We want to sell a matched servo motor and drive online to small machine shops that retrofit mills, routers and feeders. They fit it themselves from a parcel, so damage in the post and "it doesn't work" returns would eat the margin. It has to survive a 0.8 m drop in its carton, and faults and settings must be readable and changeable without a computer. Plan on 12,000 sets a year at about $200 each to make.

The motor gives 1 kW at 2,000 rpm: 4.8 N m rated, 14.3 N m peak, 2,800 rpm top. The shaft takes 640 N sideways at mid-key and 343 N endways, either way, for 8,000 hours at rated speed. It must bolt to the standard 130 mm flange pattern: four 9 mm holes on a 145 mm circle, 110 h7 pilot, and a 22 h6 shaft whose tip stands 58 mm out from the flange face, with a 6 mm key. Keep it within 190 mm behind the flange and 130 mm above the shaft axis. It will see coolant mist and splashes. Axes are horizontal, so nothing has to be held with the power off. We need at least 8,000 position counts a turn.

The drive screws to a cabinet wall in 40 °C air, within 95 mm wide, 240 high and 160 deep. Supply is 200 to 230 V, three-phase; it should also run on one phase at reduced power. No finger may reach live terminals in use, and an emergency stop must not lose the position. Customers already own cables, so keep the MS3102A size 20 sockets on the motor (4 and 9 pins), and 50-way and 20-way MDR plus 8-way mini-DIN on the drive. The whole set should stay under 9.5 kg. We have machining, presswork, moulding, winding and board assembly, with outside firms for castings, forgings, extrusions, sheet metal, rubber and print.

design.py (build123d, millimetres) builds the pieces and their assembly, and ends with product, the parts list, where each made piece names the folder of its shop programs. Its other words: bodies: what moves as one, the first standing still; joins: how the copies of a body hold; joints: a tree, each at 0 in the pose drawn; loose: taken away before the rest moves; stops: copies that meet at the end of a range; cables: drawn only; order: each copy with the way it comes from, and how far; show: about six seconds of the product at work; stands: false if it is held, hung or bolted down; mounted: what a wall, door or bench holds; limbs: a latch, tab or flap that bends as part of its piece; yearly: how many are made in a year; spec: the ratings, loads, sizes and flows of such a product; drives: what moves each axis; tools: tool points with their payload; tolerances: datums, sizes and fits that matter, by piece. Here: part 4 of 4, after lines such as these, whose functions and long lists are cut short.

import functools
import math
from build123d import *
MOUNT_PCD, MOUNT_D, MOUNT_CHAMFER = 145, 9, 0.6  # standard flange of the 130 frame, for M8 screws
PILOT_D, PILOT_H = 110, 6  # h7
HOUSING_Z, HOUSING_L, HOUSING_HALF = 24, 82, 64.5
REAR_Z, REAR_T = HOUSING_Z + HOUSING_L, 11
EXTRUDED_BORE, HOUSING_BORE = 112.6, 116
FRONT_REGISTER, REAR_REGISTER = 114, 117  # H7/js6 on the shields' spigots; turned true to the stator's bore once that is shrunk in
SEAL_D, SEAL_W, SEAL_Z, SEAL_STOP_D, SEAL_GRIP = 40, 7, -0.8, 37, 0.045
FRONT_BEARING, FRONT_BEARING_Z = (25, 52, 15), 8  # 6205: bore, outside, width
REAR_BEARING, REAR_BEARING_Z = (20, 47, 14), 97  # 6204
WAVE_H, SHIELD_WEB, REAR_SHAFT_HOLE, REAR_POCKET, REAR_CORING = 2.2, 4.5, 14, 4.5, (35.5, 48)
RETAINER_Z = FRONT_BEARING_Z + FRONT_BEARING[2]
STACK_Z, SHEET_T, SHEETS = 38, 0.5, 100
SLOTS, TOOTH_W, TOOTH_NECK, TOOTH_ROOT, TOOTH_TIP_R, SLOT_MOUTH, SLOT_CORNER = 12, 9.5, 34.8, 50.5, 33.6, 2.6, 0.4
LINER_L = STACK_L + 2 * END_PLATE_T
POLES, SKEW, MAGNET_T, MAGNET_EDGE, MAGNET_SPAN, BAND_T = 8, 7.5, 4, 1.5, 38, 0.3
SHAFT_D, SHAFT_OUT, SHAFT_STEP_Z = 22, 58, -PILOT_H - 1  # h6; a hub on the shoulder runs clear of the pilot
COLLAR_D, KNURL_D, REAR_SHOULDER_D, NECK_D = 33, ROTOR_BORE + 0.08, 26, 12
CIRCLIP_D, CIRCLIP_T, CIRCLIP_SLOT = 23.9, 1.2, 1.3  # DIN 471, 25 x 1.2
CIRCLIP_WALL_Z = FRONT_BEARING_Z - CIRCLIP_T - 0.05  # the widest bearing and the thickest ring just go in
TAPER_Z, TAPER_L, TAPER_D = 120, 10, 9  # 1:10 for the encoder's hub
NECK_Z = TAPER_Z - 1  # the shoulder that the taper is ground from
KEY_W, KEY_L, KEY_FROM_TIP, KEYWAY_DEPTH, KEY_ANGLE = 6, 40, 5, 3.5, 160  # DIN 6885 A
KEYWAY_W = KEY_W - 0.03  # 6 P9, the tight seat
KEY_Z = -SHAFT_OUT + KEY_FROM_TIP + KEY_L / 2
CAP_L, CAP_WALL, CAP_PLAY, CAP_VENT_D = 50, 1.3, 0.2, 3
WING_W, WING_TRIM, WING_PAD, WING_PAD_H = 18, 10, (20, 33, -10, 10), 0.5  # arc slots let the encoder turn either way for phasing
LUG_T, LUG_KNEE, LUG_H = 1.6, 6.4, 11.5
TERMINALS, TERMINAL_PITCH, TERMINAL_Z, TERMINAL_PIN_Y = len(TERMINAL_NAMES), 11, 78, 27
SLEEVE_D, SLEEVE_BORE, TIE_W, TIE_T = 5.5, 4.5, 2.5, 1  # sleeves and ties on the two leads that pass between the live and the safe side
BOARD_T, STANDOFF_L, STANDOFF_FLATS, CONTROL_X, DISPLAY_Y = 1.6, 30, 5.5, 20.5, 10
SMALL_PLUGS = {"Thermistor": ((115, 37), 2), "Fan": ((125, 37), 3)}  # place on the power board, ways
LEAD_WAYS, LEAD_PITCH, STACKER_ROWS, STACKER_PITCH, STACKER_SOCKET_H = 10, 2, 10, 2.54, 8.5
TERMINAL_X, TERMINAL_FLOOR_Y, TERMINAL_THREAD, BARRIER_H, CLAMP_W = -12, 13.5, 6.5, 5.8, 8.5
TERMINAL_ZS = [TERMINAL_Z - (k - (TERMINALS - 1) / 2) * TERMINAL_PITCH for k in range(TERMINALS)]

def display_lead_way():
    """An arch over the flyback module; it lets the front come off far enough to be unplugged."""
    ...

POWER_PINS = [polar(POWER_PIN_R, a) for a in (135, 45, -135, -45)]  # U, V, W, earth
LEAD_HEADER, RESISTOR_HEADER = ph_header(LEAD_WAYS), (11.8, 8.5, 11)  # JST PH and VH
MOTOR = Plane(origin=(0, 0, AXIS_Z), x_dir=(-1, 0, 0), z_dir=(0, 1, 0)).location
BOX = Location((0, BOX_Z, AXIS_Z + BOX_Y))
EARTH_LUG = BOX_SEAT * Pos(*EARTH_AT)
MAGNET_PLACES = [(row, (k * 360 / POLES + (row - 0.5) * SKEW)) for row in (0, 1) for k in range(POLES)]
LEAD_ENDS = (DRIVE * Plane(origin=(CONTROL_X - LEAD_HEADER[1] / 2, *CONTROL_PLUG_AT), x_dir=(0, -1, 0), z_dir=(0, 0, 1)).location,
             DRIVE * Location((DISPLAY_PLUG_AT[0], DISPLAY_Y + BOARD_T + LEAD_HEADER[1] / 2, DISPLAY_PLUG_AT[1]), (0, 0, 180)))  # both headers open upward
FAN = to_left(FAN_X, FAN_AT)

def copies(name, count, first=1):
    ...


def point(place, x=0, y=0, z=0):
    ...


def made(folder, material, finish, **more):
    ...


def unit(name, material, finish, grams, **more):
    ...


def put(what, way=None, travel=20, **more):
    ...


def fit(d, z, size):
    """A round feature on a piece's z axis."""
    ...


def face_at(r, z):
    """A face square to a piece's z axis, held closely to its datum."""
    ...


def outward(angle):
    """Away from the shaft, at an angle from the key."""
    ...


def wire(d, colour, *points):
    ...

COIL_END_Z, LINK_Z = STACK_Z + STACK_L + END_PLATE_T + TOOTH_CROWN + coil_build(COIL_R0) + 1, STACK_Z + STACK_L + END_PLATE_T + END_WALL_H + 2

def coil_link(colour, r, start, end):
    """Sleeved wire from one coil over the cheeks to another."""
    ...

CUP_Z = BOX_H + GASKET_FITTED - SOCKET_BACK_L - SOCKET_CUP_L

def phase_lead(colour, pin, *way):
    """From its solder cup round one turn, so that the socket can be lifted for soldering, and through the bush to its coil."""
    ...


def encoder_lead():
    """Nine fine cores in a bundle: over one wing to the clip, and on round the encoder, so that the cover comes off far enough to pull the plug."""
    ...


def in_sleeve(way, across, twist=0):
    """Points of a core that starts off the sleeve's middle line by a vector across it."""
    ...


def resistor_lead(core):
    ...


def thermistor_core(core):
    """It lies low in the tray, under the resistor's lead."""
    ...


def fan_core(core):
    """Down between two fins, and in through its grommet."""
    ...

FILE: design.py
def display_core(way):
    """One of the ten cores, which fan out of the sleeve to each plug."""
    pin, back = (way - (LEAD_WAYS - 1) / 2) * LEAD_PITCH, LEAD_HEADER[2] + 2
    bundle = in_sleeve(display_lead_way(), Vector(0.8 * (-1) ** way, pin / 7, 0), 170)
    return wire(1.1, "red" if way == 0 else "grey", point(LEAD_ENDS[0], -pin, 0, back), point(LEAD_ENDS[0], -0.7 * pin, 0, back + 3.5), *bundle,
                point(LEAD_ENDS[1], -0.7 * pin, 0, back + 3.5), point(LEAD_ENDS[1], -pin, 0, back))


REAR, FRONT, RIGHT, LEFT, ABOVE, BELOW = [0, 1, 0], [0, -1, 0], [1, 0, 0], [-1, 0, 0], [0, 0, 1], [0, 0, -1]
STATOR_SHEETS, ROTOR_SHEETS, COILS, MAGNETS = copies("Stator lamination", SHEETS), copies("Rotor lamination", SHEETS), copies("Stator coil", SLOTS), copies("Rotor magnet", 2 * POLES)
ON_POWER_BOARD = ["Terminal block-1", "Stacking header-1", "Resistor header-1", "Thermistor header-1", "Fan header-1"]
UNDER_POWER_BOARD = ["Inverter module-1", "Rectifier bridge-1", "Chopper transistor-1", "Charge LED-1"]
THERMAL_PADS, LINERS, RESIN = ["Inverter pad-1", "Bridge pad-1", "Chopper pad-1"], copies("Slot liner", SLOTS), copies("Winding resin", SLOTS)
ROTOR_STACKS = {"front rotor stack": ROTOR_SHEETS[:SHEETS // 2], "rear rotor stack": ROTOR_SHEETS[SHEETS // 2:]}
SIGNAL_SOCKETS = [*[[f"Serial socket-{k}", f"Serial socket shield-{k}"] for k in (1, 2)], *[[f"{name} socket shell-1", f"{name} socket insert-1"] for name in ("IO", "Feedback")]]
ON_CONTROL_BOARD = ["Stacking socket-1", "Display lead header-1", *[body for body, _ in SIGNAL_SOCKETS]]
ON_DISPLAY_BOARD = ["LED display-1", "Lamp-1", *copies("Key switch body", 4)]
BLACK, BEIGE, OLIVE = "#232324 paint", "#c4beab plastic", "#33351f paint"
ENCODER = "optical incremental encoder, 2500 lines with commutation tracks, 5 V, taper hub"
SEAL = "rotary shaft seal 25 x 40 x 7, type B with steel case, NBR"
POWER_PLUG, ENCODER_PLUG = "box receptacle MS3102A20-4P, 4 pins, 23 A", "box receptacle MS3102A20-18P, 9 pins"
K5 = [0, 0.011]  # the journals' press fit in their bearings; its lower limit is 0.002 over
P9 = [-0.012, 0.018]  # on the keyway as drawn: 5.958 to 5.988
M4_LOCK_WASHER = unit("spring lock washer M4, DIN 127 B, 4.1 x 7.6 x 0.9", "spring steel", "zinc steel", 0.2)
M3_LOCK_WASHER = unit("spring lock washer M3, DIN 127 B, 3.1 x 6.2 x 0.8", "spring steel", "zinc steel", 0.1)
FAN_UNIT = "axial fan 60 x 60 x 10, 5 V 1 W, 28 m3/h, ball bearings"
SLEEVING, CABLE_TIE = "silicone-glass sleeving, 4.5 mm bore, 4 kV, 180 C", "cable tie 2.5 x 100, heat-stabilised"
SWITCH = "tactile switch 6 x 6 x 5, surface mount, 1.6 N"

product = {
    "name": "AC servo motor, 1 kW, with its drive",
    "yearly": 12000,
    "pieces": {
        "Front shield": made("front_shield", "aluminium A356", BLACK),
        "Housing": made("housing", "aluminium 6063-T6", BLACK),
        "Rear shield": made("rear_shield", "aluminium A380", BLACK),
        "Encoder cover": made("encoder_cover", "aluminium A380", BLACK),
        "Connector box": made("connector_box", "aluminium A380", BLACK),
        "Stator lamination": made("stator_lamination", "electrical steel M400-50A", "steel"),
        "Stator insulator": made("stator_insulator", "PBT-GF30", "white plastic"),
        "Stator coil": unit("enamelled copper wire 0.95 mm, class F, 49 turns", "copper", "copper", 47),
        "Slot liner": unit("aramid slot paper 0.25 mm, class H, from the roll", "aramid paper", "#e6dcb8 plastic", 0.6),
        "Winding resin": unit("epoxy impregnating resin, class F", "epoxy", "#a8742c plastic", 4),
        "Shaft": made("shaft", "steel C45", "bright steel"),
        "Rotor lamination": made("rotor_lamination", "electrical steel M400-50A", "steel"),
        "Balance ring": made("balance_ring", "aluminium 5052-H32", "aluminium"),
        "Rotor magnet": unit("NdFeB N38SH magnet segment, 25 long, 4 thick", "neodymium", "nickel", 12),
        "Magnet band": unit("resin-bonded glass banding tape, 0.3 thick", "glass fibre", "#c9b877 plastic", 5),
        "Key": unit("parallel key DIN6885 A 6 x 6 x 40, steel C45", "steel C45", "bright steel", 11),
        "Shaft cap": made("shaft_cap", "LDPE", "clear", flexible=True),
        "Front bearing inner ring": {"bought": "BEARING 6205"},  # both bearings are sealed and greased for life
        "Front bearing outer ring": {"bought": "BEARING 6205"},
        "Rear bearing inner ring": {"bought": "BEARING 6204"},
        "Rear bearing outer ring": {"bought": "BEARING 6204"},
        "Bearing retainer": made("bearing_retainer", "steel DC01", "zinc steel"),
        "Retainer lock washer": M4_LOCK_WASHER,
        "Retainer screw, thread lock": {"bought": "ISO7380 M4x12"},  # the compound also seals these threads, which are open to the flange
        "Circlip": unit("shaft circlip DIN 471 25 x 1.2, groove 23.9 x 1.3", "spring steel", "blackened spring steel", 1.8, flexible=True),
        "Wave washer": unit("wave spring washer for bearing 6204, 46.6 x 39.2 x 0.6, 90 N", "spring steel", "bright steel", 2.3, flexible=True),
        "Shaft seal case": unit(SEAL, "steel", "bright steel", 12),
        "Shaft seal lip": unit(SEAL, "rubber NBR", "black rubber", 2),
        "Front O-ring": {"bought": "ORING 111x1.5"},
        "Rear O-ring": {"bought": "ORING 114x1.5"},
        "Front screw": {"bought": "ISO4762 M6x30", "finish": "blackened steel"},
        "Rear screw": {"bought": "ISO4762 M6x16", "finish": "blackened steel"},
        "Encoder body": unit(ENCODER, "PBT", "black plastic", 33),
        "Encoder hub": unit(ENCODER, "brass", "brass", 12),
        "Encoder plug": unit("crimp plug, 9 ways, 1.25 mm pitch", "PA6", "white plastic", 0.5),
        "Encoder dust cap": unit("press-in dust cap for the encoder, 20 mm", "PBT", "black plastic", 1.2),
        "Wing shim": unit("shim ring DIN 988, 3 x 6, picked from 0.1 to 1 thick in steps of 0.1", "steel", "bright steel", 0.1),
        "Encoder lead clip": unit("nylon P-clip for a 3 mm cable, M3", "PA6", "white plastic", 0.25),
        "Clip screw, thread lock": {"bought": "ISO7045 M3x6"},
        "Hub screw, thread lock": {"bought": "ISO4762 M4x12"},
        "Wing screw, thread lock": {"bought": "ISO7045 M3x6"},
        "Cover gasket": made("cover_gasket", "rubber NBR", "black rubber"),
        "Cover screw": {"bought": "ISO7380 M4x12", "finish": "blackened steel"},
        "Lead bush": unit("nylon snap bush for a 10 mm hole in a 6.5 mm wall, bore 8", "PA6", "black plastic", 0.3),
        "Box washer": {"bought": "ISO7089 M4"},
        "Box gasket": made("box_gasket", "rubber NBR", "black rubber"),
        "Box serrated washer": unit("serrated lock washer M4, DIN 6798 A, 4.3 x 8 x 0.5", "spring steel", "zinc steel", 0.1),
        "Box screw": {"bought": "ISO4762 M4x10"},  # dry, in bare threads: it earths the box
        "Earth lug": unit("right-angle crimp lug 2.5 mm2 for an M4 screw", "copper, tinned", "tin", 1.2),
        "Lug lock washer": M4_LOCK_WASHER,
        "Lug screw": {"bought": "ISO7045 M4x8"},
        "Socket gasket": made("socket_gasket", "rubber NBR", "black rubber"),
        "Power socket shell": unit(POWER_PLUG, "aluminium", OLIVE, 24),
        "Power socket insert": unit(POWER_PLUG, "PBT", "black plastic", 17),
        "Encoder socket shell": unit(ENCODER_PLUG, "aluminium", OLIVE, 24),
        "Encoder socket insert": unit(ENCODER_PLUG, "PBT", "black plastic", 17),
        "Spring washer": M3_LOCK_WASHER,
        "Power socket screw": {"bought": "ISO7045 M3x10"},  # dry, in bare threads: it earths the socket's shell, whose plating conducts
        "Socket screw, thread lock": {"bought": "ISO7045 M3x10"},  # the compound also seals the threads through the encoder cover
        "Nameplate": made("nameplate", "PET", "#b4b4b0 plastic"),
        "Inspection sticker": made("inspection_sticker", "PET", "#c8c8c0 plastic"),
        "Heat sink": made("heat_sink", "aluminium A380", "aluminium"),
        "Shell": made("shell", "PC-ABS V0", BEIGE),
        "Front cover": made("front_cover", "PC-ABS V0", BEIGE),
        "Terminal door": made("terminal_door", "PC-ABS V0", BEIGE),
        "Keypad": made("keypad", "silicone", "#cfcfc8 rubber"),
        "Overlay": made("overlay", "PC", "#2b2c2e plastic"),
        "Display window": made("display_window", "PC", "#1a1a14 plastic"),  # smoked film that the digits shine through
        "Rating label": made("rating_label", "PET", "#b4b4b0 plastic"),
        "Insulating sheet": made("insulating_sheet", "PC V0", "black plastic"),
        "Power board": made("power_board", "FR4", "green plastic"),
        "Control board": made("control_board", "FR4", "green plastic"),
        "Display board": made("display_board", "FR4", "green plastic"),
        "Inverter module": unit("IGBT power module STGIPS30C60, 600 V 30 A", "epoxy", "black plastic", 13),
        "Rectifier bridge": unit("three-phase bridge GUO40-08NO1, 800 V 40 A", "epoxy", "black plastic", 9),
        "Chopper transistor": unit("IGBT IRG4PF50W, 900 V 28 A, TO-247", "epoxy", "black plastic", 6),
        "Inverter pad": unit("graphite thermal pad 0.2 mm for SDIP-25L, self-adhesive", "graphite", "dark grey plastic", 0.3),
        "Bridge pad": unit("graphite thermal pad 0.2 mm for GUFP, self-adhesive", "graphite", "dark grey plastic", 0.3),
        "Chopper pad": unit("insulating thermal pad 0.2 mm for TO-247, 4 kV, self-adhesive", "glass fibre", "grey plastic", 0.2),
        "Module screw": {"bought": "ISO7045 M3x10"},
        "Thermistor": unit("NTC thermistor 10k in an M3 ring lug, 4 kV insulation, sleeved leads", "copper, tinned", "tin", 1),
        "Thermistor screw": {"bought": "ISO7045 M3x6"},
        "Thermistor header": unit("JST PH header, 2 ways", "PA6", "white plastic", 0.15),
        "Thermistor plug": unit("JST PH plug PHR-2", "PA6", "white plastic", 0.1),
        "Fan frame": unit(FAN_UNIT, "PBT", "black plastic", 17),
        "Fan rotor": unit(FAN_UNIT, "PBT", "dark grey plastic", 10),
        "Fan guard": unit("wire finger guard for a 60 mm fan", "steel", "nickel", 6),
        "Fan screw": {"bought": "ISO7045 M4x20"},
        "Fan grommet": unit("slit rubber grommet for a 6 mm hole, 6 x 3, 1.5 mm panel", "rubber", "black rubber", 0.3),
        "Fan header": unit("JST PH header, 3 ways", "PA6", "white plastic", 0.2),
        "Fan plug": unit("JST PH plug PHR-3", "PA6", "white plastic", 0.1),
        "Braking resistor": unit("aluminium-clad wirewound resistor, 50 ohm 60 W", "aluminium", "aluminium", 75),
        "Resistor screw": {"bought": "ISO7045 M4x8"},
        "Grommet": unit("slit silicone grommet for a 16 mm hole, 16 x 5, 1.5 mm panel", "silicone", "black rubber", 1.4),
        "Resistor header": unit("JST VH header B2P3-VH, 2 ways, 10 A", "PA6", "white plastic", 1),
        "Resistor plug": unit("JST VH plug VHR-3N, 10 A", "PA6", "white plastic", 1),
        "Resistor lead sleeve": unit(f"{SLEEVING}, 185 long", "silicone", "white rubber", 2.6, tube=SLEEVE_D),
        "Resistor lead tie": unit(CABLE_TIE, "PA6", "black plastic", 0.2, flexible=True),
        "Earth washer": {"bought": "ISO7089 M4"},
        "Earth lock washer": M4_LOCK_WASHER,
        "Earth screw": {"bought": "ISO7045 M4x10"},
        "Terminal block": unit("barrier terminal block, 11 poles, 11 mm pitch, 600 V 20 A", "PA6 V0", "black plastic", 66, threads=[
            {"male": False, "d": 4, "pitch": 0.7, "from": [TERMINAL_X, TERMINAL_FLOOR_Y, z], "to": [TERMINAL_X, TERMINAL_FLOOR_Y + TERMINAL_THREAD, z]} for z in TERMINAL_ZS]),
        "Terminal link": unit("two-pole jumper for an 11 mm barrier block, 20 A", "brass", "nickel", 1.2),
        "Terminal screw": unit("terminal screw M4 x 7 with captive clamping plate", "steel", "nickel", 2.3, threads=[{"male": True, "d": 4, "pitch": 0.7, "from": [0, 0, 0], "to": [0, 0, -5.4]}]),
        "Standoff": unit("brass board spacer, 30 long, with M3 stud and M3 thread", "brass", "brass", 6.7, threads=[
            {"male": True, "d": 3, "pitch": 0.5, "from": [0, 0, -0.75], "to": [0, 0, -6]}, {"male": False, "d": 3, "pitch": 0.5, "from": [0, 0, STANDOFF_L], "to": [0, 0, STANDOFF_L - 6]}]),
        "Power board screw": {"bought": "ISO7045 M3x6"},
        "Screen washer": M3_LOCK_WASHER,
        "Control board screw": {"bought": "ISO7045 M3x6"},
        "Shell screw": {"bought": "ISO7045 M3x6"},
        "Stacking header": unit("board stacking header 2 x 10, 2.54 mm pitch, 21 mm high", "PA6", "black plastic", 3),
        "Stacking socket": unit("board stacking socket 2 x 10, 2.54 mm pitch", "PA6", "black plastic", 2),
        "Serial socket": unit("mini-DIN socket, 8 ways, right angle", "PBT", "black plastic", 3),
        "Serial socket shield": unit("mini-DIN socket, 8 ways, right angle", "brass", "nickel", 0.6),
        "IO socket shell": unit("MDR receptacle 10250, 50 ways, right angle", "zinc", "nickel", 14),
        "IO socket insert": unit("MDR receptacle 10250, 50 ways, right angle", "PBT", "black plastic", 2),
        "Feedback socket shell": unit("MDR receptacle 10220, 20 ways, right angle", "zinc", "nickel", 8),
        "Feedback socket insert": unit("MDR receptacle 10220, 20 ways, right angle", "PBT", "black plastic", 1),
        "Display lead header": unit("JST PH header, 10 ways, side entry", "PA6", "white plastic", 0.6),
        "Display lead plug": unit("JST PH plug PHR-10", "PA6", "white plastic", 0.4),
        "Display lead sleeve": unit(f"{SLEEVING}, 75 long", "silicone", "white rubber", 0.8, tube=SLEEVE_D),
        "Display lead tie": unit(CABLE_TIE, "PA6", "black plastic", 0.2, flexible=True),
        "LED display": unit("LED display, 5 digits of 7 segments, 7.6 mm, red, common cathode", "epoxy", "black plastic", 4),
        "Lamp": unit("LED 2 mm flat top on a spacer, red, 2 V 5 mA", "epoxy", "#401410 plastic", 0.2),
        "Charge LED": unit("LED 3 mm in a right-angle holder, red, low current, 2 V, 1 to 7 mA", "epoxy", "#801410 plastic", 0.4),
        "Light pipe": unit("light pipe 3 mm with a 2.2 mm press-in tip and a collar, 21 long", "PC V0", "clear", 0.2),
        "Key switch body": unit(SWITCH, "PA6", "black plastic", 0.25),
        "Key switch button": unit(SWITCH, "POM", "grey plastic", 0.03),
        "Display board screw": {"bought": "TAPPING 2.2x6.5"},
        "Door screw": {"bought": "TAPPING 2.2x6.5"},
    },
    "bodies": {
        "frame": ["Front shield-1", "Housing-1", "Heat sink-1"],
        "rotor": ["Shaft-1", *ROTOR_SHEETS, *copies("Balance ring", 2), *MAGNETS, "Magnet band-1", "Key-1", "Front bearing inner ring-1", "Rear bearing inner ring-1", "Circlip-1", "Encoder hub-1", "Hub screw, thread lock-1"],
        "cap": ["Shaft cap-1"],
        "fan": ["Fan rotor-1"],
    },
    "joins": [
        *[[a, b, "glue"] for stack in (STATOR_SHEETS, *ROTOR_STACKS.values()) for a, b in zip(stack, stack[1:])],  # the bonding varnish that the strip is bought with
        *[[sheet, "Housing-1", "press"] for sheet in STATOR_SHEETS],  # the warmed housing is shrunk on
        ["Lead bush-1", "Housing-1", "snap"],
        *[[coil, insulator, "tie"] for coil in COILS for insulator in copies("Stator insulator", 2)],
        *[[part, coil, "glue"] for k in range(SLOTS) for part in (LINERS[k], RESIN[k]) for coil in (COILS[k], COILS[(k + 1) % SLOTS])],  # by the resin
        *[[piece, "Shaft-1", "press"] for piece in (*ROTOR_SHEETS, *copies("Balance ring", 2), "Key-1", "Front bearing inner ring-1", "Rear bearing inner ring-1")],
        *[[magnet, ROTOR_SHEETS[SHEETS // 4 + row * SHEETS // 2], "glue"] for magnet, (row, _) in zip(MAGNETS, MAGNET_PLACES)],  # to all fifty sheets under each
        *[["Magnet band-1", magnet, "tie"] for magnet in MAGNETS],
        ["Shaft seal case-1", "Front shield-1", "press"],
        ["Encoder dust cap-1", "Encoder body-1", "press"],
        ["Encoder plug-1", "Encoder body-1", "press"],  # plugs hold by their contacts and a latch or detent, here and below
        *[[f"{name} socket insert-1", f"{name} socket shell-1", "press"] for name in ("Power", "Encoder")],  # as sold, bonded and held by a ring
        ["Nameplate-1", "Housing-1", "glue"],
        ["Inspection sticker-1", "Housing-1", "glue"],
        ["Insulating sheet-1", "Heat sink-1", "glue"],
        *[[pad, "Heat sink-1", "glue"] for pad in THERMAL_PADS],
        *[[part, "Power board-1", "solder"] for part in (*ON_POWER_BOARD, *UNDER_POWER_BOARD)],
        *[[part, "Control board-1", "solder"] for part in ON_CONTROL_BOARD],
        *[[part, "Display board-1", "solder"] for part in (*ON_DISPLAY_BOARD, "Display lead header-2")],
        *[[f"{name} plug-1", f"{name} header-1", "press"] for name in ("Resistor", *SMALL_PLUGS)],
        ["Light pipe-1", "Front cover-1", "press"],
        *[[f"Display lead plug-{k}", f"Display lead header-{k}", "press"] for k in (1, 2)],
        *[[f"{lead} lead tie-1", held, "tie"] for lead, anchor in (("Display", "Control board-1"), ("Resistor", "Standoff-1")) for held in (f"{lead} lead sleeve-1", anchor)],
        ["Shell-1", "Heat sink-1", "snap"],
        ["Front cover-1", "Shell-1", "snap"],
        ["Terminal door-1", "Front cover-1", "snap"],  # its clips, which go on turning on the hinge pins
        ["Overlay-1", "Front cover-1", "glue"],
        ["Display window-1", "Front cover-1", "glue"],
        ["Rating label-1", "Shell-1", "glue"],
    ],
    "joints": [
        {"name": "shaft", "type": "hinge", "on": "frame", "moves": "rotor", "at": point(MOTOR), "axis": FRONT},
        {"name": "cap", "type": "slide", "on": "rotor", "moves": "cap", "at": point(MOTOR, z=-SHAFT_OUT), "axis": FRONT, "range": [0, CAP_L + 15], "loose": True},
        # the terminal door is screwed shut in use, and has no joint here
        {"name": "fan", "type": "hinge", "on": "frame", "moves": "fan", "at": point(FAN), "axis": LEFT},  # it runs whenever the drive has power
    ],
    "limbs": [],
    "stops": [],
    "drives": [{"joint": "shaft", "by": ["Stator coil-1", "Rotor magnet-1"], "rated": 4.8, "peak": 14.3, "speed": 12000, "brake": False}],  # rated speed: 2000 rpm
    "tools": [{"on": "Shaft-1", "at": point(MOTOR, z=KEY_Z), "payload_kg": 65}],  # the rated radial load
    # Rails: mains 200 to 230 V, 5 A, on terminals R, S and T, through three 10 A fuses and the bridge; its earth and the motor's on the heat sink's two screws;
    #   DC link 325 V (380 V while braking), 3.6 A, on 940 uF.
    # Control supply, 200 to 230 V, 0.1 A, on terminals L1C and L2C, through a 1 A fuse: from it 15 V, 0.67 A, by a flyback module; from that 5 V, 35 mA for the live side,
    #   and an isolated 5 V, 0.7 A; from that 3.3 V for the power board's sensing (35 mA) and for the control and display boards (150 mA).
    # Motor, 5.2 A rated and 15.5 A at peak: the inverter module, Hall sensors in U and W, terminals U, V and W, the 4-pin socket, three leads to the coils.
    # Encoder, 5 V, 150 mA: CN2 and the control board's receiver, the 9-pin socket, one lead to its plug. Cable screens: the sockets' shells, two standoffs, the heat sink.
    # Braking resistor, 7.6 A in pulses: its own 2 A time-lag fuse, two leads in a sleeve through the grommet, the link from P1 to PC, the chopper transistor.
    #   The chopper switches at 380 V, read by an isolated amplifier of fixed gain: 370 to 390 V with all tolerances, between the 358 V of high mains and the capacitors' 400 V.
    # Fan, 5 V, 0.2 A: its header on the power board, two leads through a grommet. It brings the sink to 0.7 K/W: 62 C at rated load in 40 C air, 83 C with 30 W of braking.
    # Thermistor, on the heat sink beside the inverter: two leads to its header, read over the stacking header; the drive trips at 90 C.
    # Display, power lamp and keys: the control board, by a sleeved lead of ten cores. Charge lamp, 2.4 mA: in series with the DC link's bleeder; the chopper's gate pulses add 4 mA.
    # There is no brake or stop button: the machine's stop opens the mains contactor and the servo-on input of CN1; the control supply stays on, and keeps display and encoder count.
    # The power and encoder cables between drive and motor are ordered to length, apart from the set; the wiring ends at the sockets
    "cables": [
        phase_lead("red", POWER_PINS[0], (55.3, 86.3, 96.6), (54.6, 80, 97.2), (52, 75, 98.3), (48.5, 70, 99.8), (46, 64, 99.8), (44.5, 60, COIL_END_Z)),
        phase_lead("white", POWER_PINS[1], (55.3, 93.5, 97.4), (54.4, 100, 98.3), (50.8, 104.3, 99.3), (46.3, 103, 99.5), (43.3, 96.5, 98.9), (41.5, 90, COIL_END_Z)),
        phase_lead("black", POWER_PINS[2], (55.3, 91.5, 93.3), (54.6, 99, 94.2), (52.8, 106, 95.8), (48.8, 110.5, 98.4), (44, 115, 99), (38.5, 120, COIL_END_Z)),
        wire(2, "green", point(BOX, *POWER_PINS[3], CUP_Z), *[point(BOX, *p) for p in ((5.8, -3.6, 16.3), (10.5, 1, 15), (7, 9.5, 14), (-4, 11.5, 13), (-11.5, 3, 13), (-9.5, -7.5, 15), (-2, -12, 16.6))],
             point(EARTH_LUG, LUG_KNEE - 1, -0.2, LUG_H + 3), point(EARTH_LUG, LUG_KNEE, 0, LUG_H)),
        *[coil_link(colour, r, start + 90 * k + 3, start + 90 * k + 87) for colour, r, start in (("red", 44.5, 60), ("white", 41.5, 90), ("black", 38.5, 120)) for k in range(3)],
        coil_link("yellow", 47, -27, 0),
        coil_link("yellow", 47, 0, 27),
        encoder_lead(),
        *[core(way) for core in (resistor_lead, thermistor_core, fan_core) for way in (-1, 1)],
        *[display_core(way) for way in range(LEAD_WAYS)],
    ],
    "order": [
        # each stack is piled on a mandrel by its notch or tab, and baked under pressure until the sheets' varnish bonds
        *[{"group": name, "steps": [put(stack[0]), *[put(sheet, REAR, 5) for sheet in stack[1:]]]} for name, stack in {"stator stack": STATOR_SHEETS, **ROTOR_STACKS}.items()],
        {"group": "stator", "steps": [
            put("@stator stack"), put(LINERS, REAR, LINER_L + 5), put("Stator insulator-1", FRONT, 15), put("Stator insulator-2", REAR, 15),
            put(COILS, in_place="wound"), put(RESIN, in_place="poured")]},
        {"group": "wound housing", "steps": [put("Housing-1"), put("@stator", REAR, HOUSING_L), put("Lead bush-1", ABOVE, 15)]},  # both ends are turned with the stator in, before the bush
        {"group": "rotor", "steps": [
            put("Shaft-1"), put("Balance ring-1", REAR, 100), *[put(f"@{name}", REAR, 100) for name in ROTOR_STACKS], put("Balance ring-2", REAR, 50),
            *[put(magnet, outward(angle), 15) for magnet, (_, angle) in zip(MAGNETS, MAGNET_PLACES)],
            put("Magnet band-1", in_place="wound"), put(["Rear bearing inner ring-1", "Rear bearing outer ring-1"], REAR, 40)]},
        {"group": "rear end", "steps": [put("Rear shield-1"), put("Rear O-ring-1", FRONT, 15), put("Wave washer-1", FRONT, 20)]},
        {"group": "power unit", "steps": [  # a soldering jig holds the semiconductors at their seats' places and height; the board is tested whole
            put("Power board-1"), put(ON_POWER_BOARD, RIGHT, 30), put(UNDER_POWER_BOARD, LEFT, 20), put("Terminal link-1", LEFT, 20), put(copies("Terminal screw", TERMINALS), FRONT, 20)]},
        {"group": "control unit", "steps": [
            put("Control board-1"), put(ON_CONTROL_BOARD[:2], LEFT, 20), *[put(pair, LEFT, 20) for pair in SIGNAL_SOCKETS]]},
        {"group": "display unit", "steps": [put("Display board-1"), put([*ON_DISPLAY_BOARD, *copies("Key switch button", 4)], FRONT, 15), put("Display lead header-2", REAR, 15)]},
        {"group": "front", "steps": [  # the lead is plugged into the display board last, just before the front snaps on
            put("Front cover-1"), put(["Keypad-1", "Light pipe-1"], REAR, 30), put("@display unit", REAR, 30), put(copies("Display board screw", 4), REAR, 25), put("Display lead plug-2", ABOVE, 15),
            put("Display window-1", FRONT, 10), put("Overlay-1", FRONT, 10), put("Terminal door-1", FRONT, 15), put(copies("Door screw", 2), FRONT, 20)]},
        {"group": "motor", "steps": [
            put("Front shield-1"),
            put(["Front bearing inner ring-1", "Front bearing outer ring-1"], REAR, 30),
            put("Bearing retainer-1", REAR, 15),
            put(copies("Retainer lock washer", 3), REAR, 15),
            put(copies("Retainer screw, thread lock", 3), REAR, 25),
            put("Front O-ring-1", REAR, 15),
            put("@rotor", REAR, 100),
            put("Circlip-1", FRONT, 70),
            put(["Shaft seal case-1", "Shaft seal lip-1"], FRONT, 70),
            put("@wound housing", REAR, 115),
            put(copies("Front screw", 4), FRONT, 45),
            put("@rear end", REAR, 40),
            put(copies("Rear screw", 4), REAR, 30),
            put(copies("Wing shim", 2), REAR, 10),  # picked by the height of a ring gauge on the taper over each seat
            put(["Encoder body-1", "Encoder hub-1"], REAR, 20),  # direct current from U to V holds the rotor; the hub goes on with its index at the body's mark
            put("Hub screw, thread lock-1", REAR, 30),
            put(copies("Wing screw, thread lock", 2), REAR, 40),  # tightened once the body is turned in its slots to where track U switches
            put("Encoder dust cap-1", REAR, 15),
            put("Encoder plug-1", ABOVE, 60),
            put("Encoder lead clip-1", REAR, 40),
            put("Clip screw, thread lock-1", REAR, 40),
            put("Cover gasket-1", REAR, 35),
            put("Encoder cover-1", REAR, 35),
            put(copies("Cover screw", 4), REAR, 65),
            put("Earth lug-1", ABOVE, 10),
            put("Lug lock washer-1", ABOVE, 15),
            put("Lug screw-1", ABOVE, 20),
            put("Box gasket-1", ABOVE, 15),
            put(copies("Box washer", 2), ABOVE, 15),
            put("Connector box-1", ABOVE, 15),
            put(copies("Box serrated washer", 2), ABOVE, 35),
            put(copies("Box screw", 2), ABOVE, 45),
            put(copies("Socket gasket", 2), ABOVE, 45),
            put(["Power socket shell-1", "Power socket insert-1"], ABOVE, 20),
            put(["Encoder socket shell-1", "Encoder socket insert-1"], ABOVE, 80),
            put(copies("Spring washer", 8), ABOVE, 60),
            put([*copies("Power socket screw", 4), *copies("Socket screw, thread lock", 4)], ABOVE, 70),
            put(["Nameplate-1", "Inspection sticker-1"], ABOVE, 90),
            put("Key-1", outward(0), 15),
            put("Shaft cap-1", FRONT, CAP_L + 10),
        ]},
        put("Heat sink-1"),
        put("Braking resistor-1", LEFT, 35),
        put(copies("Resistor screw", 2), LEFT, 40),
        put(["Fan frame-1", "Fan rotor-1"], LEFT, 20),
        put("Fan guard-1", LEFT, 10),
        put(copies("Fan screw", 2), LEFT, 30),
        put("Grommet-1", LEFT, 35),  # closed round the resistor's lead once the plug has passed the hole, and squeezed in
        put("Fan grommet-1", BELOW, 20),  # closed round the fan's lead, and slid into its notch
        put(copies("Earth washer", 2), LEFT, 35),
        put(copies("Earth lock washer", 2), LEFT, 35),
        put(copies("Earth screw", 2), LEFT, 40),
        put("Insulating sheet-1", RIGHT, 60),
        put([*THERMAL_PADS, "Thermistor-1"], RIGHT, 60),
        put("Thermistor screw-1", RIGHT, 60),
        put("@power unit", RIGHT, 60),
        put(copies("Module screw", 4), RIGHT, 60),  # through the board's access holes, before the board is clamped
        put(copies("Standoff", 6), RIGHT, 50),
        put(copies("Power board screw", 2), RIGHT, 50),
        put(["Resistor plug-1", "Thermistor plug-1", "Fan plug-1"], RIGHT, 45),
        put("Resistor lead sleeve-1", in_place="threaded"),  # it comes on the resistor's leads, and is laid in with them
        put("Resistor lead tie-1", in_place="tied"),
        put("@control unit", RIGHT, 30),
        put(copies("Screen washer", 2), RIGHT, 20),
        put(copies("Control board screw", 5), RIGHT, 20),
        put("Display lead plug-1", ABOVE, 70),
        put("Display lead sleeve-1", in_place="threaded"),
        put("Display lead tie-1", in_place="tied"),
        put("Shell-1", RIGHT, 60),
        put("Shell screw-1", RIGHT, 20),
        put("@front", FRONT, 30),
        put("Rating label-1", RIGHT, 5),
        put("@motor", RIGHT, 30),
    ],
    "show": [
        {"move": {"cap": CAP_L + 15}, "seconds": 0.8},
        {"light": True, "seconds": 0.4},
        {"move": {"shaft": 720, "fan": 1440}, "seconds": 1.6},
        {"move": {"shaft": 630, "fan": 1890}, "seconds": 0.5},
        {"move": {"shaft": 0, "fan": 3150}, "seconds": 1.4},
    ],

    # Along the axis, from the encoder's seats to its hub: three lengths of the frame and one of the shaft, 0.05 each; the taper's diameter, 0.09; the front bearing's width, 0.12.
    # The shims take up all of it, to within half a step, 0.05, and the gauge's 0.02. At working heat the frame outgrows the shaft by 0.07: 0.14 of the 0.25 that the encoder takes.
    "tolerances": {
        "Shaft": {"general": "ISO 2768-mK", "datums": [[COLLAR_D / 2 - 2, 0, RETAINER_Z]], "features": [
            fit(SHAFT_D, SHAFT_STEP_Z - 2, "h6"), fit(FRONT_BEARING[0], FRONT_BEARING_Z + 5, K5), fit(REAR_BEARING[0], REAR_BEARING_Z + 8, K5),
            fit(TAPER_D, TAPER_Z - 0.5, "h6"), face_at(REAR_SHOULDER_D / 2 - 1, REAR_BEARING_Z),  # the collar at the taper's large end is ground with it, and gauges it
            face_at((NECK_D + TAPER_D) / 4, NECK_Z), face_at((CIRCLIP_D + FRONT_BEARING[0]) / 4, CIRCLIP_WALL_Z),
            {"at": [SHAFT_D / 2 - KEYWAY_DEPTH / 2, 0, KEY_Z + KEY_L / 2], "d": KEYWAY_W, "size": P9}]},
        "Front shield": {"general": "ISO 2768-mK", "datums": [[0, HOUSING_HALF - 2, HOUSING_Z]], "features": [
            fit(PILOT_D, -PILOT_H / 2, "h7"), fit(FRONT_BEARING[1], FRONT_BEARING_Z + 5, "H7"), fit(SEAL_D, SEAL_Z + 3, "H8"), fit(FRONT_REGISTER, HOUSING_Z + 4, "js6"),
            face_at(FRONT_BEARING[1] / 2 - 2, FRONT_BEARING_Z)]},
        "Housing": {"general": "ISO 2768-mK", "datums": [[0, HOUSING_HALF - 2, 0]], "features": [
            fit(FRONT_REGISTER, 4, "H7"), fit(HOUSING_BORE, HOUSING_L / 2, "H7"), fit(REAR_REGISTER, HOUSING_L - 4, "H7"), face_at(HOUSING_HALF - 2, HOUSING_L)]},
        "Rear shield": {"general": "ISO 2768-mK", "datums": [[HOUSING_HALF - 2, 0, 0]], "features": [
            fit(REAR_BEARING[1], 0, "H7"), fit(REAR_REGISTER, -4, "js6"), face_at(WING_PAD[0] + 2, REAR_T), face_at(REAR_BEARING[1] / 2 - 2, REAR_BEARING_Z - REAR_Z + REAR_BEARING[2] + WAVE_H)]},
    },
    "stands": False,
    "mounted": ["Front shield-1", "Heat sink-1"],
    "spec": {
        "grams": 8300,  # an estimate: 6.5 kg of motor and 1.8 kg of drive
        "volts": 230, "watts": 1000,  # at the shaft, on three phases; about half of that on one
        "rpm": 2800,  # top speed; the rated one is 2000
        "mates": [["Front shield-1", f"PCD {MOUNT_PCD}"]],
        "loads": [{"on": "Shaft-1", "newtons": 640, "way": [0, 0, -1], "at": point(MOTOR, z=KEY_Z)}, {"on": "Shaft-1", "newtons": 343, "way": REAR, "at": point(MOTOR, z=-SHAFT_OUT)},
                  {"joint": "shaft", "newton_metres": 14.3}],
    },
}
